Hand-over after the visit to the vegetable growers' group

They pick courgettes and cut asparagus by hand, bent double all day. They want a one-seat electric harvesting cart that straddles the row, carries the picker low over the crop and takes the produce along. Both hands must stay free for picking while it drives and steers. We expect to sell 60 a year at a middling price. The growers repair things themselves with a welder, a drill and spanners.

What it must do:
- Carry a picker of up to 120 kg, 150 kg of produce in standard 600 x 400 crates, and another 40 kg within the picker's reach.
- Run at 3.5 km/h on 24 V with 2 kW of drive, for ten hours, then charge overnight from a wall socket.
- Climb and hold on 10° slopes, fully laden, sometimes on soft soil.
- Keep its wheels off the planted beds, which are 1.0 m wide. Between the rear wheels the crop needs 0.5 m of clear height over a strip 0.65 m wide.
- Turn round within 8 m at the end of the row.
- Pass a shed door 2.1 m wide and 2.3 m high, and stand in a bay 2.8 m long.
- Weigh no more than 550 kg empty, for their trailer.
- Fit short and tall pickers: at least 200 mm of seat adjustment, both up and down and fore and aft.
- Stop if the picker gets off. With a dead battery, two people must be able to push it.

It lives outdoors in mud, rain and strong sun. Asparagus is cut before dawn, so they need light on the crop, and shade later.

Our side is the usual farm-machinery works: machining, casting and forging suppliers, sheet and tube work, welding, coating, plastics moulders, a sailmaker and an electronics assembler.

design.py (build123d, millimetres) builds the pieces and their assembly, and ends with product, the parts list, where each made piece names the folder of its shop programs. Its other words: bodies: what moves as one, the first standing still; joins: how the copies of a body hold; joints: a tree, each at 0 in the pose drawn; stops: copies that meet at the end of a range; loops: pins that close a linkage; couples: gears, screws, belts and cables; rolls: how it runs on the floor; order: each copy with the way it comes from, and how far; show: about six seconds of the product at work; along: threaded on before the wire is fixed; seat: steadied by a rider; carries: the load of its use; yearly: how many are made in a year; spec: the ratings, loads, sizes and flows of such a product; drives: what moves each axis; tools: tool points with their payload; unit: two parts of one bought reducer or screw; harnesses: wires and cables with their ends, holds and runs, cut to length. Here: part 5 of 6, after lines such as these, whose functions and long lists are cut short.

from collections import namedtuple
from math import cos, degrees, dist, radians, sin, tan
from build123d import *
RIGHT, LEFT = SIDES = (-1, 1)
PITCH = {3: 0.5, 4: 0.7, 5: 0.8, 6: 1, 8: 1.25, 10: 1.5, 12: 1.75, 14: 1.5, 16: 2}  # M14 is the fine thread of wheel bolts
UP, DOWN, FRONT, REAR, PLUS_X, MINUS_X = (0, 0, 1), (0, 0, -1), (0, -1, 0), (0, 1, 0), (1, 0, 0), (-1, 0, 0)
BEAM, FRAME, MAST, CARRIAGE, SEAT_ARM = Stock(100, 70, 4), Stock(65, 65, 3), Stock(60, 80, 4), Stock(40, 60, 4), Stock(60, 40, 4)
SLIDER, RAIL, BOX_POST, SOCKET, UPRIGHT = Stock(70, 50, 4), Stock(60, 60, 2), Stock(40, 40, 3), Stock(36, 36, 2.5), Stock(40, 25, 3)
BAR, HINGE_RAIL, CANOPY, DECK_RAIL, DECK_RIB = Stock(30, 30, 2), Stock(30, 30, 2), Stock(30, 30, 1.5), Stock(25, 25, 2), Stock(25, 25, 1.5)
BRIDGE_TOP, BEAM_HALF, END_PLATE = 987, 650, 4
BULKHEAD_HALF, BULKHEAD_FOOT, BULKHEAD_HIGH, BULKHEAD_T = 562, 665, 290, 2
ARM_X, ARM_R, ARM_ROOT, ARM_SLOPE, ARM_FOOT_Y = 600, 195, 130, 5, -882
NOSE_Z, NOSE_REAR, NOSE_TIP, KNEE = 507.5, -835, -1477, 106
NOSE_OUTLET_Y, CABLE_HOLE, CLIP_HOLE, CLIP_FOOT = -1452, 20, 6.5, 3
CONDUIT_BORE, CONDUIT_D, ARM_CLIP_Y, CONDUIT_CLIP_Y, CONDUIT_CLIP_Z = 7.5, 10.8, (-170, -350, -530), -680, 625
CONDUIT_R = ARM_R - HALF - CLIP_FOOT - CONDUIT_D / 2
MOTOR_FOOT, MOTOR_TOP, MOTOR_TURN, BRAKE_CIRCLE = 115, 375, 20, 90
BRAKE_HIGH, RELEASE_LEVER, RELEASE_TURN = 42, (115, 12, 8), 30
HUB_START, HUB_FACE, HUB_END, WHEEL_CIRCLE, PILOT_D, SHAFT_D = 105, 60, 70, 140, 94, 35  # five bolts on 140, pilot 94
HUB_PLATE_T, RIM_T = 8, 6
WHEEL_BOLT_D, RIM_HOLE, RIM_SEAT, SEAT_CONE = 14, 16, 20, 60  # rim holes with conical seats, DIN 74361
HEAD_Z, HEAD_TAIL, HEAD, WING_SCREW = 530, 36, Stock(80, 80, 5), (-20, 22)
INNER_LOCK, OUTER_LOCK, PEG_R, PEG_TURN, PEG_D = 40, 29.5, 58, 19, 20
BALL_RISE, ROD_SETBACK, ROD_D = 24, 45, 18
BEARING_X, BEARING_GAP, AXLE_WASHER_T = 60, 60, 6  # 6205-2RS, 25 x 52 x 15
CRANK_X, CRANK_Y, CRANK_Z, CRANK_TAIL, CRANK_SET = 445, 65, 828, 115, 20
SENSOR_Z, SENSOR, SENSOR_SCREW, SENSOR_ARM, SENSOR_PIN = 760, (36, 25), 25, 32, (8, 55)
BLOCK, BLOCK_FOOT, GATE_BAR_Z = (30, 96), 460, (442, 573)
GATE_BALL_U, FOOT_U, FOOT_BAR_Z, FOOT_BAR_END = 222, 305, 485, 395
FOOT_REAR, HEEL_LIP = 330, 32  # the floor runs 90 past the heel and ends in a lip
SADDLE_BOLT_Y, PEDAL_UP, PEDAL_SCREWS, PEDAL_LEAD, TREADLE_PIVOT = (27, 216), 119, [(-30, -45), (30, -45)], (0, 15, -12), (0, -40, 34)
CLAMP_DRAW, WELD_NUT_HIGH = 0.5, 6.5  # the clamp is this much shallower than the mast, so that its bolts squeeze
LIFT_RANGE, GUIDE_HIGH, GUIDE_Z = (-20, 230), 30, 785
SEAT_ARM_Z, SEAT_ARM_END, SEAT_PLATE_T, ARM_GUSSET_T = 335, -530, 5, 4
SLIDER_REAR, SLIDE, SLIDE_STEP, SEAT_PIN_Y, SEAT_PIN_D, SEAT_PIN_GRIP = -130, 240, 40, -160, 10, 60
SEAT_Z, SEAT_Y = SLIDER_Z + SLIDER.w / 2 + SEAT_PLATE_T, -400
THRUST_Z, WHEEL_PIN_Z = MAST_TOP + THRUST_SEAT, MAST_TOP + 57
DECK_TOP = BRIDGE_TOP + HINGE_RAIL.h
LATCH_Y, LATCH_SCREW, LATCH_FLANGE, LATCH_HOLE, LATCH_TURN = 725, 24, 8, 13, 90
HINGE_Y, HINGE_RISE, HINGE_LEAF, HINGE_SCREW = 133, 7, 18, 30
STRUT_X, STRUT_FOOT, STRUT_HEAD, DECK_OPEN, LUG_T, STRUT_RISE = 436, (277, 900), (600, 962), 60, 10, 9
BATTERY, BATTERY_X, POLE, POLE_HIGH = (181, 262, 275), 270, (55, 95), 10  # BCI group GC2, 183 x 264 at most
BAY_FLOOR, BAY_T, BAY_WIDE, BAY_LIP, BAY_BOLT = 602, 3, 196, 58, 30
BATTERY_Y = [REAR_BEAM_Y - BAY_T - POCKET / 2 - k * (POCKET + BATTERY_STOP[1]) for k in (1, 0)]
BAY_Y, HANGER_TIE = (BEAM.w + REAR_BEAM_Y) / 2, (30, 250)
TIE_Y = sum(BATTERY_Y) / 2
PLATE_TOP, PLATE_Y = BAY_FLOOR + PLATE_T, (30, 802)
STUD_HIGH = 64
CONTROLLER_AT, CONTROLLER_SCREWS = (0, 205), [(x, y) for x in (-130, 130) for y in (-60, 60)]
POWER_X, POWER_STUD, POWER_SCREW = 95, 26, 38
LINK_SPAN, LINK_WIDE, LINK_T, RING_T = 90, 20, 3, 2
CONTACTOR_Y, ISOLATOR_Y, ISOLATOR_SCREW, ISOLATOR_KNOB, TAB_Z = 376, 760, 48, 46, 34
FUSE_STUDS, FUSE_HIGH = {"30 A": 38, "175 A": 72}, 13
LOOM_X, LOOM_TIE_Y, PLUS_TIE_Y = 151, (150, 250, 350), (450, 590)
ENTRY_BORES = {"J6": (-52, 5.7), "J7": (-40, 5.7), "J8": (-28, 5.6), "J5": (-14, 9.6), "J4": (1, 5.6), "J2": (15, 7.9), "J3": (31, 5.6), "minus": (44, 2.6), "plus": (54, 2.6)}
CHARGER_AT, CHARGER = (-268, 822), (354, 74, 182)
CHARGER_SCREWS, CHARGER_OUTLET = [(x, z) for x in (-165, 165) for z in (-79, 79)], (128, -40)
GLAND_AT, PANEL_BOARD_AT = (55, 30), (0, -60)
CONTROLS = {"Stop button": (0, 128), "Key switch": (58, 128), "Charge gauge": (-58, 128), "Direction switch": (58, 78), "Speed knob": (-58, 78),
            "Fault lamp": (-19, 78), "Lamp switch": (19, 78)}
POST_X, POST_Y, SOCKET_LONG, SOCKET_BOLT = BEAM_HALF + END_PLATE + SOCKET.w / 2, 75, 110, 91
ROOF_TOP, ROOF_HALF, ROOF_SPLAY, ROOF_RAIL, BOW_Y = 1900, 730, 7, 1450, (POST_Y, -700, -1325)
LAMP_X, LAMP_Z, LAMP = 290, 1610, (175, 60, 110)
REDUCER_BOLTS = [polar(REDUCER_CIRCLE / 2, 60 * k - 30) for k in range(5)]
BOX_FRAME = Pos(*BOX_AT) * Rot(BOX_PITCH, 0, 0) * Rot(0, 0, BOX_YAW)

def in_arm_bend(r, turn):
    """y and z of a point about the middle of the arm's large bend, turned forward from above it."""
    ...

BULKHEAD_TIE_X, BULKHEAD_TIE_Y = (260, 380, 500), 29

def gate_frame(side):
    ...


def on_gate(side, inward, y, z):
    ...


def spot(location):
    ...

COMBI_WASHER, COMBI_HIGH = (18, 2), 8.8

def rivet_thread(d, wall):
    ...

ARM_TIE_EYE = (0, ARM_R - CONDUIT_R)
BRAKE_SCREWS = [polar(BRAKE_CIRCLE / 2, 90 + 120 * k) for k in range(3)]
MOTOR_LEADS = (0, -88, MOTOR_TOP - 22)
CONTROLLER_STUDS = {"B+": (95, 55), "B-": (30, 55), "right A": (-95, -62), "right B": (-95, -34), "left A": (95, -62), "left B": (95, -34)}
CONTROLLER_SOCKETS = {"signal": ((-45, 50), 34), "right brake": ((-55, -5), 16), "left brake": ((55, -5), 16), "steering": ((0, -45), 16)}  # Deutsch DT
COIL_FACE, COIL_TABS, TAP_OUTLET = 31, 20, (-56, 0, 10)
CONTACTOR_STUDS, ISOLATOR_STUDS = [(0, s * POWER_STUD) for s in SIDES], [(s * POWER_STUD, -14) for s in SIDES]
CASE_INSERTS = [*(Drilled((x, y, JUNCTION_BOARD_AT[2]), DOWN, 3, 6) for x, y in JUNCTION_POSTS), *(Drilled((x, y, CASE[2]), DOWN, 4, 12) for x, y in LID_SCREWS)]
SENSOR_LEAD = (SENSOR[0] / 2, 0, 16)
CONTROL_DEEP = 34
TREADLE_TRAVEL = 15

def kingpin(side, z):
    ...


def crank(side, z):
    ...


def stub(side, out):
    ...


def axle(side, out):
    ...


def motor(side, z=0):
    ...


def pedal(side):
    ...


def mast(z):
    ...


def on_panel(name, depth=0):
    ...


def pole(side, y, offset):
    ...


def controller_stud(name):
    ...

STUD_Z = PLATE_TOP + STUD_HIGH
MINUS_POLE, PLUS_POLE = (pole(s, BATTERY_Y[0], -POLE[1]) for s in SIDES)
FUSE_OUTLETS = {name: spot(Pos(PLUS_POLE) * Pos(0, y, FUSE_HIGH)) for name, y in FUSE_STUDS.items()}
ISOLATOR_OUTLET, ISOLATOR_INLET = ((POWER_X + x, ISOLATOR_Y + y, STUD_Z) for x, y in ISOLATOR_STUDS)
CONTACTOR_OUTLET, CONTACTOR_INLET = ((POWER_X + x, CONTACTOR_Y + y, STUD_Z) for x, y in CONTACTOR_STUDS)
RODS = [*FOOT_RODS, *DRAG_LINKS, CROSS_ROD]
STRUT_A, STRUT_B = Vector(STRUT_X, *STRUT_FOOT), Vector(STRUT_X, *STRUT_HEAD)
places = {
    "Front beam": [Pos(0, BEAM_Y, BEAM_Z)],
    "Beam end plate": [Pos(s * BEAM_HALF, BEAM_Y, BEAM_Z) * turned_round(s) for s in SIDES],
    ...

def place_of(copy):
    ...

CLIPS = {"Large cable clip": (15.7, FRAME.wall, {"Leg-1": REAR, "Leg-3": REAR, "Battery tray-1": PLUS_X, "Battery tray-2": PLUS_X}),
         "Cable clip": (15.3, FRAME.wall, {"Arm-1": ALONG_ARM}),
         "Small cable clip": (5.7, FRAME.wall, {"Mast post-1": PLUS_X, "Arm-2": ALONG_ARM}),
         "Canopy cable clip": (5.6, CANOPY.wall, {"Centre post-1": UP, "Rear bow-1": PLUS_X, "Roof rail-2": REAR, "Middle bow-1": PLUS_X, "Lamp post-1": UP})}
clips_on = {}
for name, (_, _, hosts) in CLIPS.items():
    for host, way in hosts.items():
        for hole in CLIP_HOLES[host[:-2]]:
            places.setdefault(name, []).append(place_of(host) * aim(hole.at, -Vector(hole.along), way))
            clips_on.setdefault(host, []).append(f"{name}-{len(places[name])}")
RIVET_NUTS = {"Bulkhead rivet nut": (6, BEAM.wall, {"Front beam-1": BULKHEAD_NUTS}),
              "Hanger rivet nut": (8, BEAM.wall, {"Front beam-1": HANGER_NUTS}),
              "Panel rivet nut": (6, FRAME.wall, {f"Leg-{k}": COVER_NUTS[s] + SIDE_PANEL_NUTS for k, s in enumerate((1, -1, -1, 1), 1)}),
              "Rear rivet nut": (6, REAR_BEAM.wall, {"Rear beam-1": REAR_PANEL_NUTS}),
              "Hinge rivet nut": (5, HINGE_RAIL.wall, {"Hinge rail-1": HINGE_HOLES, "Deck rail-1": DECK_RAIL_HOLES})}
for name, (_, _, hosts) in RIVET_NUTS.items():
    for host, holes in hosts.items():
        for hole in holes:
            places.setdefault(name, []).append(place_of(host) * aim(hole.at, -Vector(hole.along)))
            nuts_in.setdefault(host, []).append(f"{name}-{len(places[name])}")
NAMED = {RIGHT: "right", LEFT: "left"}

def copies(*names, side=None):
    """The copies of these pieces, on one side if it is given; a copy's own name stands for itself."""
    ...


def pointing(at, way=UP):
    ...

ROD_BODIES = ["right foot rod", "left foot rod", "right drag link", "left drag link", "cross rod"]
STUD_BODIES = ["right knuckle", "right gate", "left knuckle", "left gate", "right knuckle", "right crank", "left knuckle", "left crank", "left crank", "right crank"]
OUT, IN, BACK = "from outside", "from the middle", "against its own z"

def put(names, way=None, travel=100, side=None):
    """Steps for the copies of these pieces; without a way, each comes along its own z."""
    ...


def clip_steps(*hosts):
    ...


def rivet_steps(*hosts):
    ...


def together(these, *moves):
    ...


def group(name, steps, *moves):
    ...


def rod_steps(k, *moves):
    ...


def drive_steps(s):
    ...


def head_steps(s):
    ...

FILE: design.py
def gate_steps(s):
    inward, rear = (tuple(pointing(gate_frame(s), way)) for way in ((-s, 0, 0), REAR))
    outward, ahead = tuple(-v for v in inward), tuple(-v for v in rear)
    switch = [*put("Pedal ramp", side=s), *together(copies("Pedal base", "Pedal treadle", side=s), pointing(pedal(s), (0, 0, 60))), *put("Pedal screw", travel=20, side=s)]
    gate = [*put("Stirrup", side=s), *put("Lower gate bar, Gate bar", outward, side=s), *put("Foot bar, Foot saddle", inward, 200, s), *put("Toe bracket", rear, side=s),
            *put("Rod lug, Gate plug, Toe bracket plug", travel=30, side=s), *put("Pedal junction box", ahead, side=s), *put("Junction box screw, Junction box nut", side=s),
            *put("Pedal box, Foot plate", ahead, 400, s), *put("Toe plate", UP, side=s), *put("Toe plate screw", travel=120, side=s),
            *put("Toe clamp", ahead, side=s), *put("Toe plate nut", side=s),
            *group(f"{NAMED[s]} pedal", switch, (0, 0, HEEL_LIP), Vector(rear) * 350), *put("Saddle screw, Saddle nut", travel=160, side=s)]
    if s == RIGHT:
        gate += [*group("heel rest", put("Heel rest, Heel rest nut", travel=60), pointing(pedal(s), (0, 0, 250))), *put("Heel rest screw")]
    return [*group(f"{NAMED[s]} gate", gate, (0, -400, 0)), *put("Gate pin, Gate washer, Gate nut", travel=200, side=s)]


def wheel_steps(s):
    inner, outer = zip(copies("Wheel bearing inner", side=s), copies("Wheel bearing outer", side=s))
    front = [{"put": copies("Front rim", "Front tyre", side=s)}, *together(list(inner), (-s * 60, 0, 0)), *put("Bearing spacer", travel=150, side=s),
             *together(list(outer), (s * 80, 0, 0))]
    return [*group(f"{NAMED[s]} front wheel", front, (s * 200, 0, 0)), *put("Axle washer, Axle nut", side=s),
            *together(copies("Rear rim", "Rear tyre", side=s), (s * 300, 0, 0)), *put("Wheel bolt", travel=200, side=s)]


chassis = [
    *put("Front beam"), *put("Crank sleeve", UP, 120), *put("Beam end plate", OUT), *put("Mast post", DOWN), *put("Mast plate", FRONT), *put("Mast gusset, Side beam", REAR),
    *put("Rear beam", REAR), *put("Leg", DOWN), *put("Motor plate", OUT), *put("Tray stay, Strut lug", IN),
    *put("Arm", FRONT), *put("Nose tube", DOWN), *put("Knee gusset"),
    *put("Lifting eye, Canopy socket, Hinge rail, Box post, Box plate", UP), *put("Gutter", REAR), *put("Gutter spout", DOWN),
    *put("Tray rail", FRONT), *put("Tray strap, Crate stop", UP),
    *rivet_steps(*copies("Front beam", "Rear beam", "Leg", "Hinge rail")),
    *put("Rear beam plug, Rail plug, Stop plug, Hinge rail plug, Conduit clip"), *clip_steps("Leg-1", "Leg-3", "Arm-1", "Arm-2", "Mast post-1")]
power_plate = [
    *put("Controller plate, Plate clinch nut, Motor controller, Contactor, Isolator switch"), *together(copies("Board case", "Cable entry"), (0, 0, 100)),
    *put("Power screw, Copper link, Link nut, Tap fuse, Junction board, Junction board screw", travel=150)]
bay = [*(step for s in SIDES for step in group(f"{NAMED[s]} battery tray", put("Battery tray, Weld nut, Battery stop, Battery pad", side=s), (s * 100, 0, 0))),
       *put("Plate screw"), *put("Plate nut", travel=12), *clip_steps(*copies("Battery tray"))]
sensor = [*put("Sensor bracket, Sensor clinch nut"), *together(copies("Steering sensor", "Sensor fork"), (0, 0, 50)), *put("Sensor screw")]
bulkhead = [*put("Bulkhead, Charger clinch nut, Bulkhead grommet"), *put("Sensor stud", BACK), *group("steering sensor", sensor, (0, 100, 0)), *put("Sensor nut")]
lift = [
    *put("Seat carriage, Carriage cap"), *put("Seat arm", FRONT), *put("Arm gusset", OUT), *put("Lower guide, Upper guide", UP, 280), *put("Upper guide screw"),
    *together(copies("Lift nut", "Lift screw"), (0, 0, 100)), *put("Lift nut screw"), *put("Mast", UP, 650), *put("Lower guide screw, Thrust housing, Housing screw"),
    *together(copies("Thrust bearing", "Thrust washer"), (0, 0, 100)), *put("Grease nipple-3, Handwheel, Handwheel pin, Crank knob")]
mast_clamp = [*put("Mast clamp-1, Mast clamp-2", PLUS_X), *put("Clamp weld nut")]
seat = [*put("Seat slider"), *put("Slider cap", FRONT), *put("Seat plate, Seat, Seat bolt, Armrest, Armrest screw")]
control_box = [
    *put("Control box"),
    *(step for s in SIDES for step in together(copies("Box clinch nut")[2 + 2 * s:6 + 2 * s], Vector(pointing(BOX_FRAME, (-s * 20, 0, 0))), pointing(BOX_FRAME, (0, 0, 200)))),
    *put("Box standoff", BACK), *put("Cable gland, Gland nut, Panel board, Panel board screw, Box gasket", travel=200)]
deck = [
    *put("Deck rail"), *put("Deck rib, Centre rib, Deck rear rail", REAR), *put("Deck lug, Buffer plate", DOWN), *rivet_steps("Deck rail-1"), *put("Deck, Deck rivet, Crate bar, Crate bar rivet", UP),
    *put("Deck buffer", DOWN), *put("Deck plug"),
    *together(copies("Latch body", "Latch handle"), (0, 0, 120)), *put("Latch screw"),
    *(step for s in SIDES for step in together(copies("Hinge fixed leaf", "Hinge moving leaf", side=s), (0, 0, 50))), *put("Hinge deck screw"),
    *together(copies("Gas spring tube", "Gas spring rod"), (0, 0, -100)), *put("Strut bolt-2")]
LAMP_WAY = ("Centre post-1", "Rear bow-1", "Roof rail-2", "Middle bow-1", "Lamp post-1")
tarpaulin = [*put("Rear curtain"), *put("Curtain patch, Eyelet", REAR), *put("Right curtain, Left curtain", FRONT), *put("Roof tarpaulin", UP, 200)]
canopy = [
    *put("Rear bow"), *put("Roof rail", OUT), *put("Middle bow, Front bow, Ridge tube", UP), *put("Canopy post, Centre post, Lamp post", DOWN), *put("Canopy stay", IN),
    *clip_steps(*LAMP_WAY), *put("Work lamp", FRONT), *put("Lamp bolt, Roof plug"), *group("tarpaulin", tarpaulin, (0, 0, 800)), {"put": copies("Curtain tie", "Roof tie"), "in_place": "tied"}]
order = [
    *chassis, *drive_steps(RIGHT), *drive_steps(LEFT), *put("Leg cover", IN, 200), *put("Side panel", OUT), *put("Cover screw, Side panel screw"),
    *head_steps(RIGHT), *head_steps(LEFT), *gate_steps(RIGHT), *gate_steps(LEFT),
    *group("battery bay", [*power_plate, *bay], (0, 0, -100), (0, 800, 0)), *put("Front hanger bolt, Rear hanger bolt, Rear hanger nut"),
    *put("Stay shim", FRONT), *put("Stay screw, Stay nut"),
    *group("bulkhead", bulkhead, (0, -130, 0)), *put("Bulkhead screw"),
    *together(copies("Splash guard"), (0, -20, 0), (600, 0, 0)), *put("Guard washer, Guard bolt"), *put("Guard nut", travel=60),
    *rod_steps(4, (1100, 0, 0)), *rod_steps(2, (0, -300, 0)), *rod_steps(3, (0, -300, 0)), *rod_steps(0, (0, 0, 500)), *rod_steps(1, (0, 0, 500)),
    *group("seat lift", lift, (0, -200, 0)), *group("mast clamp", mast_clamp, (0, -100, 0)),
    *put("Mast bolt, Lift stop washer, Lift stop bolt"), *put("Charger", FRONT), *put("Charger screw"),
    *(step for s in SIDES for step in together(copies("Side tray", side=s), (0, 0, 30), (s * 600, 0, 0))), *put("Tray screw"),
    *group("seat", seat, (0, -380, 0)), *put("Slide stop screw, Gib screw, Gib nut, Seat pin"),
    *group("control box", control_box, (0, 0, 200)), *put("Box screw", travel=200), *put(", ".join(CONTROLS)), *put("Panel nut", travel=50),
    *(step for k in (2, 4) for step in together([f"Battery-{k}"], (0, 0, 50), (0, -20, 0), (0, 0, 450))), *put("Battery-1, Battery-3", UP, 450),
    *put("Battery tie rod", travel=450), *(step for s in SIDES for step in group(f"{NAMED[s]} battery bar", put("Battery bar, Bar plug", side=s), (0, 0, 200))),
    *put("Main fuse, Battery bar nut, Terminal nut, Twin terminal boot, Terminal boot"),
    *wheel_steps(RIGHT), *wheel_steps(LEFT),
    *group("canopy", canopy, (0, 0, 400)), *together(copies("Post bolt")[:2], (0, -60, 0), (0, -300, 20)), *put("Post bolt-3, Post nut"),
    *put("Nose grommet, Nose entry plug"),  # these go in with the main loom, while the noses are still open in front
    {"put": copies("Arm tie"), "in_place": "tied"},
    *put("Box hood", travel=200), *put("Hood screw"), *put("Case lid, Lid screw, Large tube plug"),
    *group("deck", deck, (0, 0, 200), (0, 750, 0)), *put("Hinge rail screw"),
    *put("Strut bolt-1", travel=34),  # it goes in with the deck open and the gas spring at full length
    *put("Latch cam, Cam screw", DOWN, 40), *put("Rear panel", REAR), *put("Rear panel screw, Rear panel foot screw"), *put("Crate", UP, 50)]


def joint(name, kind, on, moves, at, axis, travel=None, **more):
    return {"name": name, "type": kind, "on": on, "moves": moves, "at": list(at), "axis": list(axis), **({"range": list(travel)} if travel else {}), **more}


def side_joints(s):
    name, treadle = NAMED[s], places["Pedal treadle"][s > 0]
    return [
        joint(f"{name} rear wheel", "hinge", "frame", f"{name} rear wheel", spot(axle(s, 0)), PLUS_X),
        joint(f"{name} rotor", "hinge", "frame", f"{name} rotor", spot(motor(s, MOTOR_FOOT)), UP),
        joint(f"{name} brake release", "hinge", "frame", f"{name} brake lever", spot(motor(s, MOTOR_TOP + BRAKE_HIGH)), (0, 0, s), (0, RELEASE_TURN),
              holds_by=copies("Brake magnet", "Brake lever", side=s)),
        joint(f"{name} kingpin", "hinge", "frame", f"{name} knuckle", spot(kingpin(s, HEAD_Z)), UP, (-OUTER_LOCK, INNER_LOCK) if s == LEFT else None),
        joint(f"{name} front wheel", "hinge", f"{name} knuckle", f"{name} front wheel", spot(stub(s, BEARING_X)), PLUS_X),
        joint(f"{name} crank", "hinge", "frame", f"{name} crank", spot(crank(s, CRANK_Z)), UP),
        joint(f"{name} gate", "hinge", "frame", f"{name} gate", spot(on_gate(s, 0, 0, NOSE_Z)), UP),
        joint("travel pedal" if s == RIGHT else "presence pedal", "hinge", f"{name} gate", f"{name} treadle", spot(treadle), pointing(treadle, MINUS_X), (0, TREADLE_TRAVEL),
              holds_by=copies("Pedal base", "Pedal treadle", side=s))]  # a pedal keeps no setting: the return spring in the unit holds it up


PIN_PULL = SEAT_PIN_GRIP + 6
joints = [
    *side_joints(LEFT), *side_joints(RIGHT),
    *[joint(body, "ball", STUD_BODIES[2 * k], body, RODS[k][0], UP) for k, body in enumerate(ROD_BODIES)],
    joint("steering sensor", "hinge", "frame", "sensor fork", spot(crank(LEFT, SENSOR_Z + SENSOR[1])), UP),
    joint("handwheel", "hinge", "frame", "lift screw", spot(mast(THRUST_Z)), DOWN, [90 * z for z in LIFT_RANGE], holds_by=["Lift screw-1", "Lift nut-1"]),
    joint("seat lift", "slide", "frame", "carriage", spot(mast(GUIDE_Z)), UP, LIFT_RANGE, holds_by=["Lift nut-1", "Lift screw-1"]),
    joint("seat slide", "slide", "carriage", "seat", (0, SEAT_Y, SEAT_ARM_Z), FRONT, (0, SLIDE), after={"seat pin": PIN_PULL}, holds_by=["Seat pin-1", "Seat arm-1"]),
    joint("seat pin", "slide", "seat", "seat pin", (0, SEAT_PIN_Y, SEAT_ARM_Z), MINUS_X, (0, PIN_PULL), comes_out=True),
    joint("deck", "hinge", "frame", "deck", (0, HINGE_Y, DECK_TOP + HINGE_RISE), PLUS_X, (0, DECK_OPEN), after={"deck latch": LATCH_TURN},
          holds_by=["Gas spring tube-1", "Gas spring rod-1"]),
    joint("deck latch", "hinge", "deck", "latch handle", (0, LATCH_Y, DECK_TOP + LATCH_FLANGE), UP, (0, LATCH_TURN), holds_by=["Latch body-1", "Latch handle-1"]),
    joint("gas spring swing", "hinge", "frame", "gas spring rod", STRUT_A, PLUS_X),
    joint("gas spring stroke", "slide", "gas spring rod", "gas spring tube", STRUT_B, (STRUT_B - STRUT_A).normalized())]


# ---------------------------------------------------------------- wiring
CONTROL_CORES = ["READY", "GND", "KEYED", "RUN", "FWD", "REV", "POT_HI", "SPEED", "POT_LO", "FAULT", "LAMP_FEED", "LAMP", "SENSE", "GND"]
JUNCTION_PLUGS = {"J1": ["+BAT", "GND"], "J2": ["KEYED", "COIL", "FWD", "REV", "POT_HI", "SPEED", "POT_LO", "FAULT", "PRESENT"], "J3": ["PRESENT", "COIL"],
                  "J4": ["+24V", "READY"], "J5": CONTROL_CORES, "J6": ["PRESENT", "PEDAL_UP", "PEDAL_DOWN", "GND"], "J7": ["KEYED", "PRESENT", "GND"], "J8": ["LAMP", "GND"]}
PANEL_WIRING = {"J2": {"Stop button": ["READY", "SAFE"], "Key switch": ["SAFE", "KEYED"]},
                "J3": {"Direction switch": ["RUN", "FWD", "REV"], "Lamp switch": ["LAMP_FEED", "LAMP"]},
                "J4": {"Charge gauge": ["KEYED", "GND", "SENSE"], "Speed knob": ["POT_HI", "WIPER", "POT_MIN"], "Fault lamp": ["KEYED", "FAULT"]}}
PANEL_PLUGS = {"J1": CONTROL_CORES, **{ref: sum(controls.values(), []) for ref, controls in PANEL_WIRING.items()}}

# Rails: 24 V traction, four 6 V 240 Ah batteries in series, through the 175 A fuse on the plus pole, isolator and 200 A contactor to the controller (50 mm2, 104 A);
# 24 V charge, through the 30 A fuse beside it (6 mm2, 25 A); 24 V control, through the 7.5 A fuse on the contactor's inlet stud (1 mm2) to F1 (3 A); 24 V lamp, through F2 (2 A);
# 5 V for the speed knob and the steering sensor, from the controller. No pole lies on the frame. Mains reaches only the sealed charger, whose inlet earths its case.
# Motors: one controller channel each, 52 A rated and 110 A peak; brakes: one controller output each, 0.85 A; both by the drive harnesses.
# Motor thermistors: by the drive harnesses to the controller, which lowers the current from 120 C, and stops at 140 C or with an open thermistor.
# Charger interlock, presence pedal (loom), stop button and key (control cable) lie in series with the contactor coil: any of them cuts the drives and sets the brakes.
# Presence and travel pedals: by the loom, through relay K1 and the direction switch to the controller's inputs.
# A pedal that is up lays its signal core (PRESENT, PEDAL_DOWN) on GND: a short from a live core to it blows F1 and stops the cart.
# Charge gauge: lit from KEYED; it measures on SENSE, straight behind F1; neither that core nor the two GND cores carry the coils' current.
# A lifted brake lever opens its coil's circuit, and the controller does not drive with an open brake circuit. The panel board halves the speed in reverse.
# Steering sensor: by the loom to the controller, which shares the speed between the wheels, up to 1 : 1.92 at full lock.
CORE_COLOURS = ["brown", "blue", "red", "white", "green", "yellow", "orange", "violet", "grey", "pink", "black", "turquoise", "white-green", "brown-green"]
LOOM_Z, FLANGE_Z = PLATE_TOP + 9.5, BULKHEAD_FOOT + BULKHEAD_T
GATE_TIE_U, LAMP_LEAD = (35, 135), (LAMP_X + 55, BOW_Y[1] - CANOPY.w / 2, LAMP_Z)
LOOM_PLUGS, CANOPY_PLUG = ("J4", "J5", "J6", "J7", "J8"), (-50, -24, 835)


def end(on, by, at, out, **more):
    return {"on": on, "by": by, "at": list(at), "out": list(out), **more}


def lug(on, at, out):
    return end(on, "ring M8", at, out, row=UP)


def plug(ref, board="Junction board-1", **more):
    return {"board": board, "ref": ref, **more}


def controller_plug(name, by, **more):
    x, y = (a + b for a, b in zip(CONTROLLER_AT, CONTROLLER_SOCKETS[name][0]))
    return end("Motor controller-1", by, (x, y, STUD_Z + 4), UP, row=PLUS_X, **more)


def canopy_plug(out, mates, **more):
    return {"by": "Superseal 2", "at": list(CANOPY_PLUG), "out": list(out), "row": list(PLUS_X), "mates": mates, **more}


def tie(on, at, along):
    return {"tie": on, "at": list(at), "along": list(along)}


def gripped(by, rise=0):
    return {"by": by, "at": spot(place_of(by) * Pos(0, 0, rise)), "along": pointing(place_of(by))}


def in_clip(clip, bore):
    return {"by": clip, "at": spot(place_of(clip) * Pos(0, 0, CLIP_FOOT + bore / 2)), "along": pointing(place_of(clip), PLUS_X)}


def clipped(*hosts):
    return {clip: in_clip(clip, CLIPS[clip.rpartition("-")[0]][0]) for host in hosts for clip in clips_on[host]}


def harness(name, after, ends, holds, runs, wires=(), cables=()):
    """Each run gets its cut lengths from CUT, one for each span."""
    lengths = iter(CUT.get(name, []))
    for run in runs:
        via = run["via"] if isinstance(run, dict) else run
        via[:] = [item for stop in via[:-1] for item in ([stop, next(lengths, 0)] if isinstance(stop, str) else [list(stop)])] + via[-1:]
    return {"name": name, "after": after, "ends": ends, "holds": holds, "runs": runs, "wires": list(wires), "cables": list(cables)}


def cable(kind, start, finish, nets, amps, colour="black"):
    return {"kind": f"{len(nets)}x{kind} {colour} cable", "from": start, "to": finish,
            "cores": [[net, str(k), str(k), CORE_COLOURS[k - 1], amps] for k, net in enumerate(nets, 1)]}


def straight_through(nets, start, finish, size, amps):
    return [[net, f"{start}.{k}", f"{finish}.{k}", f"{size} {CORE_COLOURS[k - 1]}", amps] for k, net in enumerate(nets, 1)]


def battery_lead(name, net, colour, start, finish, *via, holds=None):
    return harness(name, "Battery bar nut-1", {"a": start, "b": finish}, holds or {}, [["a", *via, "b"]], [[net, "a.1", "b.1", f"50 mm2 {colour}", 104]])


def battery_lug(side, row, offset):
    return lug(copies("Battery", side=side)[row], pole(side, BATTERY_Y[row], offset), (-side, 0, 0))


def drive_harness(s):
    name, (stator, magnet) = NAMED[s], copies("Motor stator", "Brake magnet", side=s)
    at = place_of(stator)
    ends = {"motor": end(stator, "lead", spot(at * Pos(MOTOR_LEADS)), pointing(at, FRONT), row=pointing(at, PLUS_X), pitch=9),
            "thermistor": end(stator, "lead", spot(at * Pos(MOTOR_LEADS) * Pos(0, 0, -18)), pointing(at, FRONT), row=pointing(at, PLUS_X), pitch=3),
            "brake": end(magnet, "lead", spot(at * Pos(0, -52, MOTOR_TOP + 28)), pointing(at, FRONT), row=pointing(at, PLUS_X), pitch=3),
            **{k: lug("Motor controller-1", controller_stud(f"{name} {k}"), (s, 0, 0)) for k in "AB"},
            "out": controller_plug(f"{name} brake", "Deutsch 4", keyed="each lead reaches only its own socket")}
    leg, hanger = holds = clipped(copies("Leg", side=s)[0], *copies("Battery tray", side=s))
    runs = [["motor", leg], ["brake", leg], ["thermistor", leg], {"via": [leg, (s * 425, 150, 690), (s * 365, 118, 692), hanger], "cover": "sleeve"},
            [hanger, "A"], [hanger, "B"], {"via": [hanger, (s * 170, 170, 715), (s * 80, 200, 735), "out"], "cover": "twisted"}]
    wires = [[f"{name} motor A", "motor.1", "A.1", "16 mm2 red", 52], [f"{name} motor B", "motor.2", "B.1", "16 mm2 black", 52],
             *straight_through([f"{name} brake plus", f"{name} brake minus"], "brake", "out", "0.75 mm2", 0.85),
             *([f"{name} thermistor {k}", f"thermistor.{k}", f"out.{k + 2}", "0.5 mm2 white", 0.01] for k in (1, 2))]
    return harness(f"{name.title()} drive", "Rear hanger nut-1", ends, holds, runs, wires)


def panel_harness(ref, name):
    ends, runs, wires = {"board": plug(ref, "Panel board-1")}, [], []
    for control, nets in PANEL_WIRING[ref].items():
        key, at = control.split()[0].lower(), on_panel(control, CONTROL_DEEP)
        ends[key] = end(f"{control}-1", "solder", spot(at), pointing(at), row=pointing(at, PLUS_X), pitch=5)
        runs.append(["board", spot(at * Pos(0, 0, 30)), key])
        wires += [[net, f"board.{len(wires) + k}", f"{key}.{k}", f"AWG22 {CORE_COLOURS[len(wires) + k]}", 1] for k, net in enumerate(nets, 1)]
    return harness(name, f"Panel nut-{len(CONTROLS)}", ends, {}, runs, wires)


def pedal_end(s):
    base = copies("Pedal base", side=s)[0]
    return end(base, "screw", spot(pedal(s) * Pos(PEDAL_LEAD)), pointing(pedal(s), DOWN), row=pointing(pedal(s), PLUS_X), pitch=2.5)


def into_ramp(s):
    return [spot(on_gate(s, FOOT_U + u, y, z)) for u, y, z in ((-22, -30, 385), (-4, 20, 362), (0, 73, 367))]


def entry(*bores):
    return {f"{bore} entry": {"by": "Cable entry-1", "at": spot(place_of("Cable entry-1") * Pos(ENTRY_BORES[bore][0], 0, 0)), "along": REAR} for bore in bores}


def arm_holds(s):
    name = NAMED[s]
    gate_y = -BAR.w / 2 - (CONDUIT_D / 2 + 0.5 if s == RIGHT else 3.5)
    return {**{f"{name} flange {k}": tie("Bulkhead-1", (s * x, BULKHEAD_TIE_Y, FLANGE_Z + (7.5 if s == RIGHT else 3.5)), PLUS_X) for k, x in enumerate(BULKHEAD_TIE_X, 1)},
            **clipped(*copies("Arm", side=s)), **{clip: in_clip(clip, CONDUIT_D) for clip in copies("Conduit clip", side=s)},
            **{band: {**gripped(band), "at": spot(place_of(band) * Pos(*ARM_TIE_EYE))} for band in copies("Arm tie", side=s)},
            f"{name} entry": gripped(*copies("Nose entry plug", side=s), 2), f"{name} nose": gripped(*copies("Nose grommet", side=s)),
            **{f"{name} gate {k}": tie(copies("Gate bar", side=s)[0], spot(on_gate(s, u, gate_y, GATE_BAR_Z[1])), pointing(gate_frame(s), PLUS_X))
               for k, u in enumerate(GATE_TIE_U, 1)}}


def under_arm(s):
    return [f"{NAMED[s]} flange 3", (s * 575, 25, 715), (s * ARM_X, -10, 830), (s * ARM_X, -80, 903), *clips_on[copies("Arm", side=s)[0]]]


def through_nose(s, *onward):
    """In conduit down the inside of the arm's bend, and straight through the nose."""
    name, x, (upper, lower) = NAMED[s], s * ARM_X, copies("Conduit clip", side=s)
    bend = copies("Arm tie", side=s) or [(x, *in_arm_bend(CONDUIT_R, turn)) for turn in (30, 70)]
    return {"via": [upper, *bend, lower, (x, -822, 583), (x, -780, 545), (x, -795, 512), f"{name} entry",
                    (x - s * 18, NOSE_OUTLET_Y + 60, NOSE_Z), f"{name} nose", *onward], "cover": f"conduit {CONDUIT_BORE}"}


def gate_loop(s):
    name, loop = NAMED[s], {RIGHT: 712, LEFT: 676}[s]
    return [(s * (loop - 16), NOSE_OUTLET_Y + 4, NOSE_Z + 8), (s * loop, -1420, 540), (s * (loop - 24), -1392, 570), f"{name} gate 1", f"{name} gate 2"]


def junction_box_end(*local, out):
    at = places["Pedal junction box"][0]
    return end("Pedal junction box-1", "screw", spot(at * Pos(local)), pointing(at, out), row=pointing(at, REAR), pitch=2.5)


def main_loom():
    ends = {**{ref: plug(ref, fitted_in_place=True) for ref in LOOM_PLUGS},
            "charger": end("Charger-1", "lead", (CHARGER_LEADS[0] - 12, *CHARGER_LEADS[1:]), REAR), "panel": plug("J1", "Panel board-1", fitted_in_place=True),
            "travel": junction_box_end(0, -15, 28, out=UP), "presence": pedal_end(LEFT), "canopy": canopy_plug(DOWN, "Lamp lead.loom", fitted_in_place=True),
            "sensor": end("Steering sensor-1", "lead", spot(crank(LEFT, SENSOR_Z) * Pos(SENSOR_LEAD)), PLUS_X), "steering": controller_plug("steering", "Deutsch 3")}
    holds = {**{f"plate {k}": tie("Controller plate-1", (-LOOM_X, y, LOOM_Z), REAR) for k, y in enumerate(LOOM_TIE_Y, 1)},
             **arm_holds(RIGHT), **arm_holds(LEFT), **entry(*LOOM_PLUGS), "gland": gripped("Cable gland-1", 10),
             "bulkhead": gripped("Bulkhead grommet-1"), "mast post": MAST_POST_CLIPS[0]}
    runs = [*([ref, f"{ref} entry", "plate 3"] for ref in LOOM_PLUGS),
            {"via": ["plate 3", "plate 2", "plate 1"], "cover": "tape"}, ["plate 1", (-145, 85, 670), (-LOOM_X, 60, 765), "charger"],
            ["plate 1", (-152, 95, 640), (-160, 68, 678), (-200, 42, 688), "right flange 1", "right flange 2", "right flange 3"],
            [*under_arm(RIGHT), (-560, -630, 862),
             spot(BOX_FRAME * Pos(GLAND_AT[0] - 10, GLAND_AT[1] + 15, -75)), "gland", spot(BOX_FRAME * Pos(50, -25, 100)), "panel"],
            [clips_on["Arm-1"][-1], "Conduit clip-1"], through_nose(RIGHT, *gate_loop(RIGHT)), ["right gate 2", "travel"],
            ["plate 1", (-120, 82, 650), "mast post", (160, 50, 682), "left flange 1", "left flange 2", *under_arm(LEFT), "Conduit clip-3"], through_nose(LEFT),
            ["left nose", *gate_loop(LEFT), (485, -1455, 505), (525, -1478, 425), (460, -1505, 395), *into_ramp(LEFT), "presence"],
            ["sensor", (505, 55, 740), (455, 33, 688), "left flange 2"], ["left flange 1", (190, 45, 700), (70, 125, 745), "steering"],
            ["plate 1", (-135, 85, 655), (-110, 40, 698), "bulkhead", (-80, -38, 715), (-54, -26, 775), "canopy"]]
    cables = [cable(0.75, "J4", "charger", JUNCTION_PLUGS["J4"], 1), cable(0.5, "J5", "panel", CONTROL_CORES, 1), cable(0.5, "J6", "travel", JUNCTION_PLUGS["J6"], 0.2),
              cable(0.75, "J7", "presence", JUNCTION_PLUGS["J7"], 0.7, "white"), cable(0.75, "J8", "canopy", JUNCTION_PLUGS["J8"], 0.75),
              cable(0.5, "sensor", "steering", ["+5V", "STEER", "0V"], 0.02)]
    return harness("Main loom", "Post nut-3", ends, holds, runs, cables=cables)


def lamp_lead():
    """It stays on the canopy, which is unplugged beside the mast."""
    ends = {"loom": canopy_plug(UP, "Main loom.canopy"), "lamp": end("Work lamp-1", "screw", LAMP_LEAD, REAR, row=PLUS_X, pitch=2.5)}
    holds = {"socket": tie("Canopy socket-3", (-8, POST_Y - SOCKET.h / 2 - 3, BRIDGE_TOP + 65), UP), **clipped(*LAMP_WAY)}
    post, *roof = (clips_on[host] for host in LAMP_WAY)
    run = ["loom", (-44, -14, 965), (-36, 12, 1010), "socket", *post, (-22, 55, 1790), (40, 52, 1850), *sum(roof, []), (LAMP_X + 45, BOW_Y[1] + 35, LAMP_Z + 45), "lamp"]
    return harness("Lamp lead", "Post nut-3", ends, holds, [run], cables=[cable(0.75, "loom", "lamp", JUNCTION_PLUGS["J8"], 0.75)])


CHARGER_LEADS = (CHARGER_AT[0] + CHARGER_OUTLET[0], 10 - BULKHEAD_T, CHARGER_AT[1] + CHARGER_OUTLET[1])
TAB_LEVEL, MAST_POST_CLIPS = PLATE_TOP + TAB_Z, list(clipped("Mast post-1").values())
# Free lengths of the spans of each harness
CUT = {"Right battery link": [175], "Left battery link": [175], "Cross link": [430], "Minus lead": [415], "Plus lead": [405, 145, 175], "Isolator lead": [335],
       "Right drive": [160, 190, 165, 265, 175, 185, 275], "Left drive": [160, 190, 165, 265, 175, 185, 275], "Charger leads": [190, 150, 170, 390],
       "Control supply": [145, 140, 145, 240], "Contactor coil": [105, 205], "Controller signals": [104, 315],
       "Main loom": [150, 225, 104, 220, 105, 200, 150, 205, 145, 210, 103, 103, 260, 235, 121, 121, 425, 182, 182, 270, 240, 152, 150, 155, 44, 190, 665, 230, 101, 72,
                     230, 275, 121, 121, 425, 182, 182, 152, 345, 190, 665, 155, 101, 525, 230, 345, 200, 165],
       "Lamp lead": [245, 115, 121, 201, 201, 340, 221, 221, 225, 271, 271, 165, 281, 175, 195], "Travel pedal lead": [315],
       "Stop and key": [195, 205], "Selectors": [170, 170], "Instruments": [200, 170, 170]}
harnesses = [
    *(battery_lead(f"{NAMED[s].title()} battery link", net, "black", battery_lug(s, 0, POLE[1]), battery_lug(s, 1, -POLE[1]), (s * 145, TIE_Y, 895))
      for s, net in zip(SIDES, ("+6V", "+18V"))),
    battery_lead("Cross link", "+12V", "black", battery_lug(RIGHT, 1, POLE[1]), battery_lug(LEFT, 1, POLE[1]), (0, 710, 865)),
    battery_lead("Minus lead", "GND", "black", battery_lug(RIGHT, 0, -POLE[1]), lug("Motor controller-1", controller_stud("B-"), REAR), (-110, 260, 870), (10, 335, 730)),
    battery_lead("Plus lead", "+BAT", "red", lug("Main fuse-1", FUSE_OUTLETS["175 A"], MINUS_X), lug("Isolator switch-1", ISOLATOR_INLET, FRONT),
                 (140, 320, 860), (LOOM_X, 365, 680), "front", "rear",
                 holds={name: tie("Controller plate-1", (LOOM_X, y, PLATE_TOP + 6.3), REAR) for name, y in zip(("front", "rear"), PLUS_TIE_Y)}),
    battery_lead("Isolator lead", "+BAT", "red", lug("Isolator switch-1", ISOLATOR_OUTLET, FRONT), lug("Contactor-1", CONTACTOR_INLET, REAR)),
    drive_harness(RIGHT), drive_harness(LEFT),
    harness("Charger leads", "Battery bar nut-1",
            {"charger": end("Charger-1", "lead", (CHARGER_LEADS[0] + 10, *CHARGER_LEADS[1:]), REAR, row=PLUS_X, pitch=6),
             "minus": lug("Battery-1", Vector(MINUS_POLE) + (0, 0, RING_T), FRONT), "plus": lug("Main fuse-1", FUSE_OUTLETS["30 A"], MINUS_X)},
            {"post": MAST_POST_CLIPS[1], "hanger": tie("Battery tray-1", (HANGER_TIE[0] - BATTERY_X, BEAM.w + BAY_T + 2.8, BAY_FLOOR + HANGER_TIE[1]), UP)},
            [["charger", (-180, 75, 790), "hanger", (-230, 150, 900), "minus"], ["charger", "post", (110, 180, 785), (130, 275, 860), "plus"]],
            [["GND", "charger.1", "minus.1", "6 mm2 black", 25], ["+BAT", "charger.2", "plus.1", "6 mm2 red", 25]]),
    harness("Control supply", "Junction board screw-1",
            {"board": plug("J1"), "plus": end("Tap fuse-1", "spade 6.3", spot(place_of("Tap fuse-1") * Pos(TAP_OUTLET)), MINUS_X, row=REAR),
             "minus": end("Motor controller-1", "spade 6.3", (0, CONTROLLER_AT[1] + 78, TAB_LEVEL), REAR, row=PLUS_X)}, entry("plus", "minus"),
            [["board", "plus entry", "plus"], ["board", "minus entry", "minus"]],
            [["+BAT", "board.1", "plus.1", "1 mm2 red", 3], ["GND", "board.2", "minus.1", "1 mm2 black", 3]]),
    harness("Contactor coil", "Junction board screw-1",
            {"board": plug("J3"), "coil": end("Contactor-1", "spade 6.3", (POWER_X - COIL_FACE, CONTACTOR_Y, TAB_LEVEL), MINUS_X, row=REAR, pitch=COIL_TABS)}, entry("J3"),
            [["board", "J3 entry", (-20, 430, 645), "coil"]], cables=[cable(0.75, "board", "coil", JUNCTION_PLUGS["J3"], 0.5)]),
    harness("Controller signals", "Junction board screw-1", {"board": plug("J2"), "controller": controller_plug("signal", "Deutsch 12")}, entry("J2"),
            [["board", "J2 entry", (-44, 330, 750), "controller"]], cables=[cable(0.5, "board", "controller", JUNCTION_PLUGS["J2"], 0.5)]),
    main_loom(), lamp_lead(),
    harness("Travel pedal lead", "Gate nut-1", {"box": junction_box_end(0, -15, -28, out=DOWN), "pedal": pedal_end(RIGHT)}, {}, [["box", *into_ramp(RIGHT), "pedal"]],
            cables=[cable(0.5, "box", "pedal", JUNCTION_PLUGS["J6"], 0.2, "white")]),
    panel_harness("J2", "Stop and key"), panel_harness("J3", "Selectors"), panel_harness("J4", "Instruments")]

S235, S355, GALVANISED, ALUMINIUM = "mild steel S235", "structural steel S355", "galvanised steel DX51D", "aluminium 5052-H32"
ALLOY_STEEL, PIN_STEEL = "alloy steel 42CrMo4", "stainless steel 420"  # both bought quenched and tempered
GREY, OXIDE, GREENISH, ZINC = "#56575a paint", "#5a2c28 paint", "#6c7f70 paint", "zinc steel"
BLACK, RUBBER, TYRE, CREAM = "black plastic", "black rubber", "#333335 rubber", "#dcd9c0 fabric"
GEARMOTOR = "wheel gearmotor: 24 V 1000 W 2800 rpm DC motor with suppressor and thermistor, helical-worm gearbox 90:1"
BRAKE = "spring-applied brake 5 N m, 24 V 20 W, with spring-return hand release and its switch"
REAR_WHEEL, FRONT_WHEEL = "wheel with lug tyre 24 x 12.00-12", "wheel with rib tyre 4.80/4.00-8"
BALL_JOINT, HINGE, GAS_SPRING = "male rod end M12 with ball stud", "butt hinge 90 x 58", "gas spring 350 N with eyes"
LEAD_SCREW = "lead screw Tr20 x 4 with machined end and bronze nut"
DECK_LATCH = "quarter-turn T-handle latch with detent and long shaft"
PEDAL = "foot switch IP65 with return spring, two changeover contacts 24 V 5 A"
ANGLE_SENSOR = "Hall angle sensor IP67, 5 V, with forked lever and lead"
ENCLOSURE = "enclosure IP66 160 x 160 x 110 with breather and split cable entry"
THRUST_BEARING, WHEEL_BEARING = "thrust ball bearing 51202", "sealed ball bearing 6205-2RS"
CONTROLLER = "two-channel regenerative DC controller IP65, 24 V, 2 x 110 A peak, with steering-angle and motor-temperature inputs, brake and contactor outputs"


def made(material, finish, folder=None):
    return {"material": material, "finish": finish, "folder": folder}


def standard(name):
    return {"bought": name}


def unit(name, material, finish, grams, threads=()):
    return {"bought": name, "material": material, "finish": finish, "grams": grams, **({"threads": threads} if threads else {})}


def tapped(d, start, end, pitch=None):
    return {"male": False, "d": d, "pitch": pitch or PITCH[d], "from": list(start), "to": list(end)}


def threaded(d, start, end, pitch=None):
    return {**tapped(d, (0, 0, start), (0, 0, end), pitch), "male": True}


def stud(d, at, z, long):
    return {**tapped(d, (*at, z), (*at, z + long)), "male": True}


def weld_nut(finish):
    return unit("weld nut DIN 929 M8", S235, finish, 6, [tapped(8, (0, 0, 0), (0, 0, WELD_NUT_HIGH))])


def nipple():
    return unit("grease nipple DIN 71412 A M6", S235, ZINC, 3, [threaded(6, 0, -5)])


def combi_nut():
    return unit("nut M8 with captive conical spring washer", "stainless steel 304", "steel", 8, [tapped(8, (0, 0, COMBI_WASHER[1]), (0, 0, COMBI_HIGH))])

def set_nut(name):
    d, wall, _ = RIVET_NUTS[name]
    return {**unit(f"countersunk knurled rivet nut M{d}", "cold-heading steel C10C", ZINC, {5: 2, 6: 4, 8: 6}[d], [tapped(d, *((0, 0, z) for z in rivet_thread(d, wall)))]), "set": True}


def control(name, finish):
    return unit(name, "stainless steel 304", finish, 45, [threaded(22, 0, -16, 1)])


pieces = {
    "Front beam": made(S355, GREY),
    "Beam end plate": made(S235, GREY),
    "Side beam": made(S355, GREY),
    "Rear beam": made(S355, GREY),
    "Leg": made(S355, GREY),
    "Motor plate": made(S355, GREY),
    "Arm": made(S355, GREY),
    "Nose tube": made(S355, GREY),
    "Knee gusset": made(S355, GREY),
    "Lifting eye": made(S355, GREY),
    "Canopy socket": made(S235, GREY),
    "Hinge rail": made(S235, GREY),
    "Mast post": made(S355, GREY),
    "Mast plate": made(S355, GREY),
    "Mast gusset": made(S355, GREY),
    "Crank sleeve": made(S355, GREY),
    "Crank pin": made(PIN_STEEL, "steel"),
    "Crank set screw": standard("ISO4026 M6x8"),
    "Tray rail": made(S355, GREY),
    "Tray strap": made(S235, GREY),
    "Crate stop": made(S235, GREY),
    "Strut lug": made(S235, GREY),
    "Box post": made(S355, GREY),
    "Box plate": made(S235, GREY),
    "Bulkhead rivet nut": set_nut("Bulkhead rivet nut"),
    "Hanger rivet nut": set_nut("Hanger rivet nut"),
    "Panel rivet nut": set_nut("Panel rivet nut"),
    "Rear rivet nut": set_nut("Rear rivet nut"),
    "Hinge rivet nut": set_nut("Hinge rivet nut"),
    "Gutter": made("steel DC01", GREY),
    "Gutter spout": made(S235, GREY),
    "Large tube plug": unit("ribbed tube plug 65 x 65", "LDPE", BLACK, 22),
    "Nose entry plug": unit("ribbed tube plug 65 x 65 with a hole for conduit 11", "LDPE", BLACK, 22),
    "Rear beam plug": unit("ribbed tube plug 65 x 65 for a 2.5 wall", "LDPE", BLACK, 22),
    "Rail plug": unit("ribbed tube plug 60 x 60", "LDPE", BLACK, 19),
    "Stop plug": unit("ribbed tube plug 30 x 30", "LDPE", BLACK, 5),
    "Hinge rail plug": unit("ribbed tube plug 30 x 30", "LDPE", BLACK, 5),
    "Head plug": unit("ribbed tube plug 80 x 80", "LDPE", BLACK, 32),
    "Deck plug": unit("ribbed tube plug 25 x 25", "LDPE", BLACK, 4),
    "Roof plug": unit("ribbed tube plug 30 x 30 for a 1.5 wall", "LDPE", BLACK, 5),
    "Nose grommet": unit("grommet for a 20 hole in a 3 wall", "rubber EPDM", RUBBER, 3),
    "Conduit clip": unit("push-mount conduit clip 11", "PA6", BLACK, 2),
    "Arm tie": unit("double-loop cable tie 4.8 x 370", "PA6", BLACK, 3),
    "Large cable clip": unit("push-mount cable clip 16", "PA6", BLACK, 3),
    "Cable clip": unit("push-mount cable clip 15", "PA6", BLACK, 3),
    "Small cable clip": unit("push-mount cable clip 5.5", "PA6", BLACK, 1),
    "Canopy cable clip": unit("push-mount cable clip 5.5 for thin walls", "PA6", BLACK, 1),
    "Right reducer case": unit(GEARMOTOR, "aluminium A356", "grey paint", 6500, [tapped(10, (0, y, z), (22, y, z)) for y, z in REDUCER_BOLTS]),
    "Left reducer case": unit(GEARMOTOR, "aluminium A356", "grey paint", 6500, [tapped(10, (0, y, z), (-22, y, z)) for y, z in REDUCER_BOLTS]),
    "Reducer output": unit(GEARMOTOR, ALLOY_STEEL, "steel", 4800, [tapped(12, (0, 0, HUB_START + HUB_END - 2), (0, 0, HUB_START + HUB_END - 30))]),
    "Reducer bearing": unit(GEARMOTOR, "bearing steel 100Cr6", "steel", 340),
    "Reducer seal": unit(GEARMOTOR, "rubber NBR", RUBBER, 30),
    "Reducer worm": unit(GEARMOTOR, "case-hardening steel 16MnCr5", "steel", 1000),
    "Motor stator": unit(GEARMOTOR, S235, "black paint", 5000, [tapped(5, (x, y, MOTOR_TOP), (x, y, MOTOR_TOP - 13)) for x, y in BRAKE_SCREWS]),
    "Motor armature": unit(GEARMOTOR, "electrical steel M400-50A", "copper", 3600),
    "Brake magnet": unit(BRAKE, S235, ZINC, 1500),
    "Brake disc": unit(BRAKE, "phenolic laminate", "brown plastic", 70),
    "Brake lever": unit(BRAKE, S235, "red paint", 90),
    "Brake screw": standard("ISO4762 M5x50"),
    "Reducer bolt": standard("ISO4017 M10x25"),
    "Hub key": unit("parallel key DIN 6885 A 10 x 8 x 63", "steel C45", "steel", 38),
    "Rear hub": made(ALLOY_STEEL, ZINC),
    "Hub end plate": made(S355, ZINC),
    "Hub bolt": standard("ISO4017 M12x30"),
    "Rear rim": unit(REAR_WHEEL, S235, "silver paint", 7000),
    "Rear tyre": unit(REAR_WHEEL, "rubber NR", TYRE, 11000),
    "Wheel bolt": unit("wheel bolt M14 x 1.5 x 18 with 60 degree cone, 10.9", ALLOY_STEEL, ZINC, 68, [threaded(WHEEL_BOLT_D, -RIM_T, -23)]),
    "Inner head cheek": made(S355, GREY, "head_cheek"),
    "Outer head cheek": made(S355, ZINC),
    "Clamp bolt": standard("ISO4017 M8x90"),
    "Clamp nut": standard("ISO7040 M8"),
    "Head weld nut": weld_nut(GREY),
    "Head box": made(S355, GREY),
    "Wing screw": unit("wing screw DIN 316 M8 x 10", S235, ZINC, 20, [threaded(8, 0, -10)]),
    "Kingpin sleeve": made(S355, GREY),
    "Stop peg": made(S355, GREY),
    "Kingpin bush": made("phosphor bronze", "bronze"),
    "Grease nipple": nipple(),
    "Kingpin": made(ALLOY_STEEL, OXIDE),
    "Stub axle": made(S355, OXIDE),
    "Lever key": unit("parallel key DIN 6885 A 8 x 7 x 40", "steel C45", "steel", 17),
    "Lever hub": made(S355, GREY),
    "Steering lever": made(S355, GREY),
    "Lever upright": made(S355, GREY),
    "Top lever": made(S355, GREY),
    "Kingpin washer": made(S355, ZINC, "axle_washer"),
    "Kingpin nut": standard("ISO7040 M16"),
    "Nut cap": unit("push-on nut cap M16", "LDPE", "#d8d24a plastic", 10),
    "Wheel bearing inner": unit(WHEEL_BEARING, "bearing steel 100Cr6", "steel", 65),
    "Wheel bearing outer": unit(WHEEL_BEARING, "bearing steel 100Cr6", "steel", 65),
    "Bearing spacer": made(S235, ZINC),
    "Front rim": unit(FRONT_WHEEL, S235, "silver paint", 2700),
    "Front tyre": unit(FRONT_WHEEL, "rubber NR", TYRE, 2800),
    "Axle washer": made(S355, ZINC),
    "Axle nut": standard("ISO7040 M16"),
    "Bell crank": made(S355, ZINC),
    "Crank boss": made(S355, ZINC),
    "Crank bush": made("phosphor bronze", "bronze", "pivot_bush"),
    "Crank nipple": nipple(),
    "Crank washer": standard("ISO7089 M10"),
    "Crank nut": standard("ISO7040 M10"),
    "Sensor pin": made(S235, ZINC),
    "Sensor bracket": made(ALUMINIUM, "aluminium"),
    "Sensor stud": standard("STUD M6x16"),
    "Sensor nut": standard("ISO7040 M6"),
    "Sensor clinch nut": standard("CLINCH M5"),
    "Steering sensor": unit(ANGLE_SENSOR, "PA6-GF30", BLACK, 60),
    "Sensor fork": unit(ANGLE_SENSOR, "stainless steel 304", "steel", 28),
    "Sensor screw": standard("ISO7380 M5x12"),
    "Foot rod": made(S355, ZINC),
    "Drag link": made(S355, ZINC),
    "Cross rod": made(S355, ZINC),
    "Ball socket": unit(BALL_JOINT, "steel C45", ZINC, 95, [{**threaded(12, 0, 0), "from": [20, 0, 0], "to": [ROD_SETBACK + 18, 0, 0]}]),
    "Ball stud": unit(BALL_JOINT, ALLOY_STEEL, ZINC, 60, [threaded(12, 0, -25)]),
    "Jam nut": standard("ISO4035 M12"),
    "Stud nut": standard("ISO7040 M12"),
    "Inner gate cheek": made(S355, ZINC),
    "Outer gate cheek": made(S355, GREY, "gate_cheek"),
    "Pivot block": made(S355, GREY),
    "Gate bush": made("phosphor bronze", "bronze", "pivot_bush"),
    "Gate nipple": nipple(),
    "Gate pin": made(PIN_STEEL, "steel"),
    "Gate washer": standard("ISO7089 M10"),
    "Gate nut": standard("ISO7040 M10"),
    "Gate bar": made(S235, ZINC),
    "Lower gate bar": made(S235, ZINC),
    "Stirrup": made(S235, ZINC),
    "Foot bar": made(S235, ZINC),
    "Foot saddle": made(S235, ZINC),
    "Rod lug": made(S355, ZINC),
    "Gate plug": unit("ribbed tube plug 30 x 30", "LDPE", BLACK, 5),
    "Toe bracket": made(S235, ZINC),
    "Toe bracket plug": unit("ribbed tube plug 50 x 30", "LDPE", "grey plastic", 8),
    "Toe clamp": made(S235, ZINC),
    "Toe plate": made(S235, ZINC),
    "Toe plate screw": unit("coach bolt DIN 603 M6 x 100", "cold-heading steel C10C", ZINC, 26, [threaded(6, -82, -100)]),
    "Toe plate nut": standard("ISO7040 M6"),
    "Pedal box": made(GALVANISED, GREENISH),
    "Foot plate": made(GALVANISED, GREENISH),
    "Pedal ramp": made(S235, "black paint"),
    "Saddle screw": standard("ISO7380 M6x45"),
    "Saddle nut": standard("ISO7040 M6"),
    "Pedal base": unit(PEDAL, "aluminium A380", "black paint", 520, [tapped(6, (x, y, 0), (x, y, 12)) for x, y in PEDAL_SCREWS]),
    "Pedal treadle": unit(PEDAL, "PA6-GF30", "#8a2a22 plastic", 130),
    "Pedal screw": standard("ISO7380 M6x12"),
    "Heel rest": made(S235, "black paint"),
    "Heel rest screw": standard("ISO7380 M6x12"),
    "Heel rest nut": standard("CLINCH M6"),
    "Pedal junction box": unit("junction box IP66 with 4 terminals and 2 cable glands", "PA6-GF30", BLACK, 50),
    "Junction box screw": standard("ISO4762 M6x70"),
    "Junction box nut": standard("ISO7040 M6"),
    "Bulkhead": made(GALVANISED, "#6e736c paint"),
    "Bulkhead screw": standard("ISO7380 M6x16"),
    "Bulkhead grommet": unit("grommet for a 20 hole in a 2 wall", "rubber EPDM", RUBBER, 3),
    "Splash guard": made("PP", BLACK),
    "Guard washer": unit("wide washer ISO 7093 M8", S235, ZINC, 6),
    "Guard bolt": standard("ISO4017 M8x20"),
    "Guard nut": standard("ISO7040 M8"),
    "Charger": unit("sealed charger 24 V 25 A with output fuse, mains inlet and drive interlock contact", "aluminium 6063-T6", "#b81c30 paint", 3800),
    "Charger clinch nut": standard("CLINCH M5"),
    "Charger screw": standard("ISO4762 M5x80"),
    "Leg cover": made(ALUMINIUM, "#77797b paint"),
    "Cover screw": standard("ISO7380 M6x16"),
    "Side panel": made(ALUMINIUM, GREY),
    "Side panel screw": standard("ISO7380 M6x16"),
    "Rear panel": made(ALUMINIUM, GREY),
    "Rear panel screw": standard("ISO7380 M6x16"),
    "Rear panel foot screw": standard("ISO7380 M5x8"),
    "Side tray": made(GALVANISED, ZINC),
    "Tray screw": standard("ISO7380 M6x8"),
    "Crate": {**unit("harvest crate 600 x 400 x 180", "HDPE", "#0b7a4e plastic", 1600), "prop": True},
    "Battery tray": made(S235, GREY),
    "Front hanger bolt": standard("ISO4017 M8x20"),
    "Rear hanger bolt": standard("ISO4762 M8x20"),
    "Rear hanger nut": standard("ISO7040 M8"),
    "Weld nut": weld_nut(GREY),
    "Battery": unit("lead-acid traction battery 6 V 240 Ah", "PP", "#4a5568 plastic", 32000, [stud(8, (POLE[0], s * POLE[1]), BATTERY[2] + POLE_HIGH, 16) for s in SIDES]),
    "Tray stay": made(S235, GREY),
    "Stay shim": standard("ISO7089 M6"),
    "Stay screw": standard("ISO4017 M6x16"),
    "Stay nut": standard("ISO7040 M6"),
    "Battery stop": made(S235, GREY),
    "Battery pad": made("rubber EPDM", RUBBER),
    "Battery tie rod": standard("ROD M8x320"),
    "Battery bar": made(S235, GREY),
    "Bar plug": unit("ribbed tube plug 25 x 25 for a 3 wall", "LDPE", BLACK, 4),
    "Battery bar nut": standard("ISO7040 M8"),
    "Controller plate": made(ALUMINIUM, "aluminium"),
    "Plate screw": standard("ISO7380 M6x16"),
    "Plate nut": standard("ISO7040 M6"),
    "Plate clinch nut": standard("CLINCH M5"),
    "Power screw": standard("ISO7380 M5x12"),
    "Motor controller": unit(CONTROLLER, "aluminium A380", "black paint", 2400, [stud(8, at, STUD_HIGH, 14) for at in CONTROLLER_STUDS.values()]),
    "Contactor": unit("DC contactor 200 A, coil 24 V 0.5 A", "PA6-GF30", BLACK, 450, [stud(8, at, STUD_HIGH, 14) for at in CONTACTOR_STUDS]),
    "Isolator switch": unit("isolator switch 48 V 250 A", "PA6-GF30", "red plastic", 250, [stud(8, at, STUD_HIGH, 14) for at in ISOLATOR_STUDS]),
    "Main fuse": unit("battery terminal fuse block with fuses 175 A and 30 A, 58 V", "copper", "tin", 160, [stud(8, (0, y), FUSE_HIGH, 14) for y in FUSE_STUDS.values()]),
    "Tap fuse": unit("covered stud-mount fuse holder with blade fuse 7.5 A, 58 V", "PA6-GF30", BLACK, 30),
    "Copper link": made("copper", "red paint"),
    "Link nut": combi_nut(),
    "Terminal nut": combi_nut(),
    "Twin terminal boot": unit("push-on terminal boot M8 for two leads", "rubber EPDM", RUBBER, 10),
    "Terminal boot": unit("push-on terminal boot M8", "rubber EPDM", RUBBER, 9),
    "Board case": unit(ENCLOSURE, "ABS", "grey plastic", 340, [tapped(hole.d, hole.at, Vector(hole.at) - (0, 0, hole.depth)) for hole in CASE_INSERTS]),
    "Cable entry": unit(ENCLOSURE, "rubber EPDM", RUBBER, 55),
    "Case lid": unit("enclosure lid 160 x 160 with foamed-in seal", "ABS", "grey plastic", 100),
    "Lid screw": standard("ISO7380 M4x20"),
    "Junction board": made("FR4", "green plastic"),
    "Junction board screw": standard("ISO7380 M3x6"),
    "Control box": made(GALVANISED, GREENISH),
    "Box screw": standard("ISO7380 M5x8"),
    "Box clinch nut": standard("CLINCH M4"),
    "Box gasket": unit("self-adhesive EPDM foam tape 3 mm", "foam", RUBBER, 12),
    "Box hood": made(GALVANISED, GREENISH),
    "Hood screw": standard("ISO7380 M4x10"),
    "Box standoff": standard("STANDOFF M3x12"),
    "Panel board": made("FR4", "green plastic"),
    "Panel board screw": standard("ISO7380 M3x6"),
    "Cable gland": standard("GLAND M16"),
    "Gland nut": unit("gland lock nut M16 x 1.5", "PA6", BLACK, 2, [tapped(16, (0, 0, 0), (0, 0, 5), 1.5)]),
    "Stop button": control("emergency stop mushroom button 22 mm, NC, 24 V 5 A", "red plastic"),
    "Key switch": control("key switch 22 mm, 24 V 5 A", "chrome"),
    "Charge gauge": control("LED charge gauge 22 mm, 24 V, with sense and key inputs", BLACK),
    "Direction switch": control("three-position selector switch 22 mm, 24 V 5 A", BLACK),
    "Speed knob": control("potentiometer 5 k with knob, 22 mm", BLACK),
    "Fault lamp": control("LED pilot lamp 22 mm, 24 V 0.4 W", "orange plastic"),
    "Lamp switch": control("two-position selector switch 22 mm, 24 V 5 A", BLACK),
    "Panel nut": unit("panel nut M22 x 1", "brass C360", "nickel", 5, [tapped(22, (0, 0, 0), (0, 0, 4), 1)]),
    "Mast": made(S355, GREY),
    "Mast clamp": made(S355, ZINC),
    "Mast bolt": standard("ISO4017 M10x20"),
    "Clamp weld nut": weld_nut(ZINC),
    "Lift stop washer": standard("ISO7089 M8"),
    "Lift stop bolt": standard("ISO4017 M8x20"),
    "Seat carriage": made(S355, ZINC),
    "Carriage cap": made(S355, ZINC),
    "Upper guide": made("acetal (POM)", BLACK),
    "Upper guide screw": standard("ISO4762 M4x5"),
    "Lower guide": made("acetal (POM)", BLACK),
    "Lower guide screw": standard("ISO7380 M4x8"),
    "Lift nut": unit(LEAD_SCREW, "phosphor bronze", "bronze", 340),
    "Lift nut screw": standard("ISO4762 M5x45"),
    "Lift screw": unit(LEAD_SCREW, "stainless steel 304", "steel", 780),
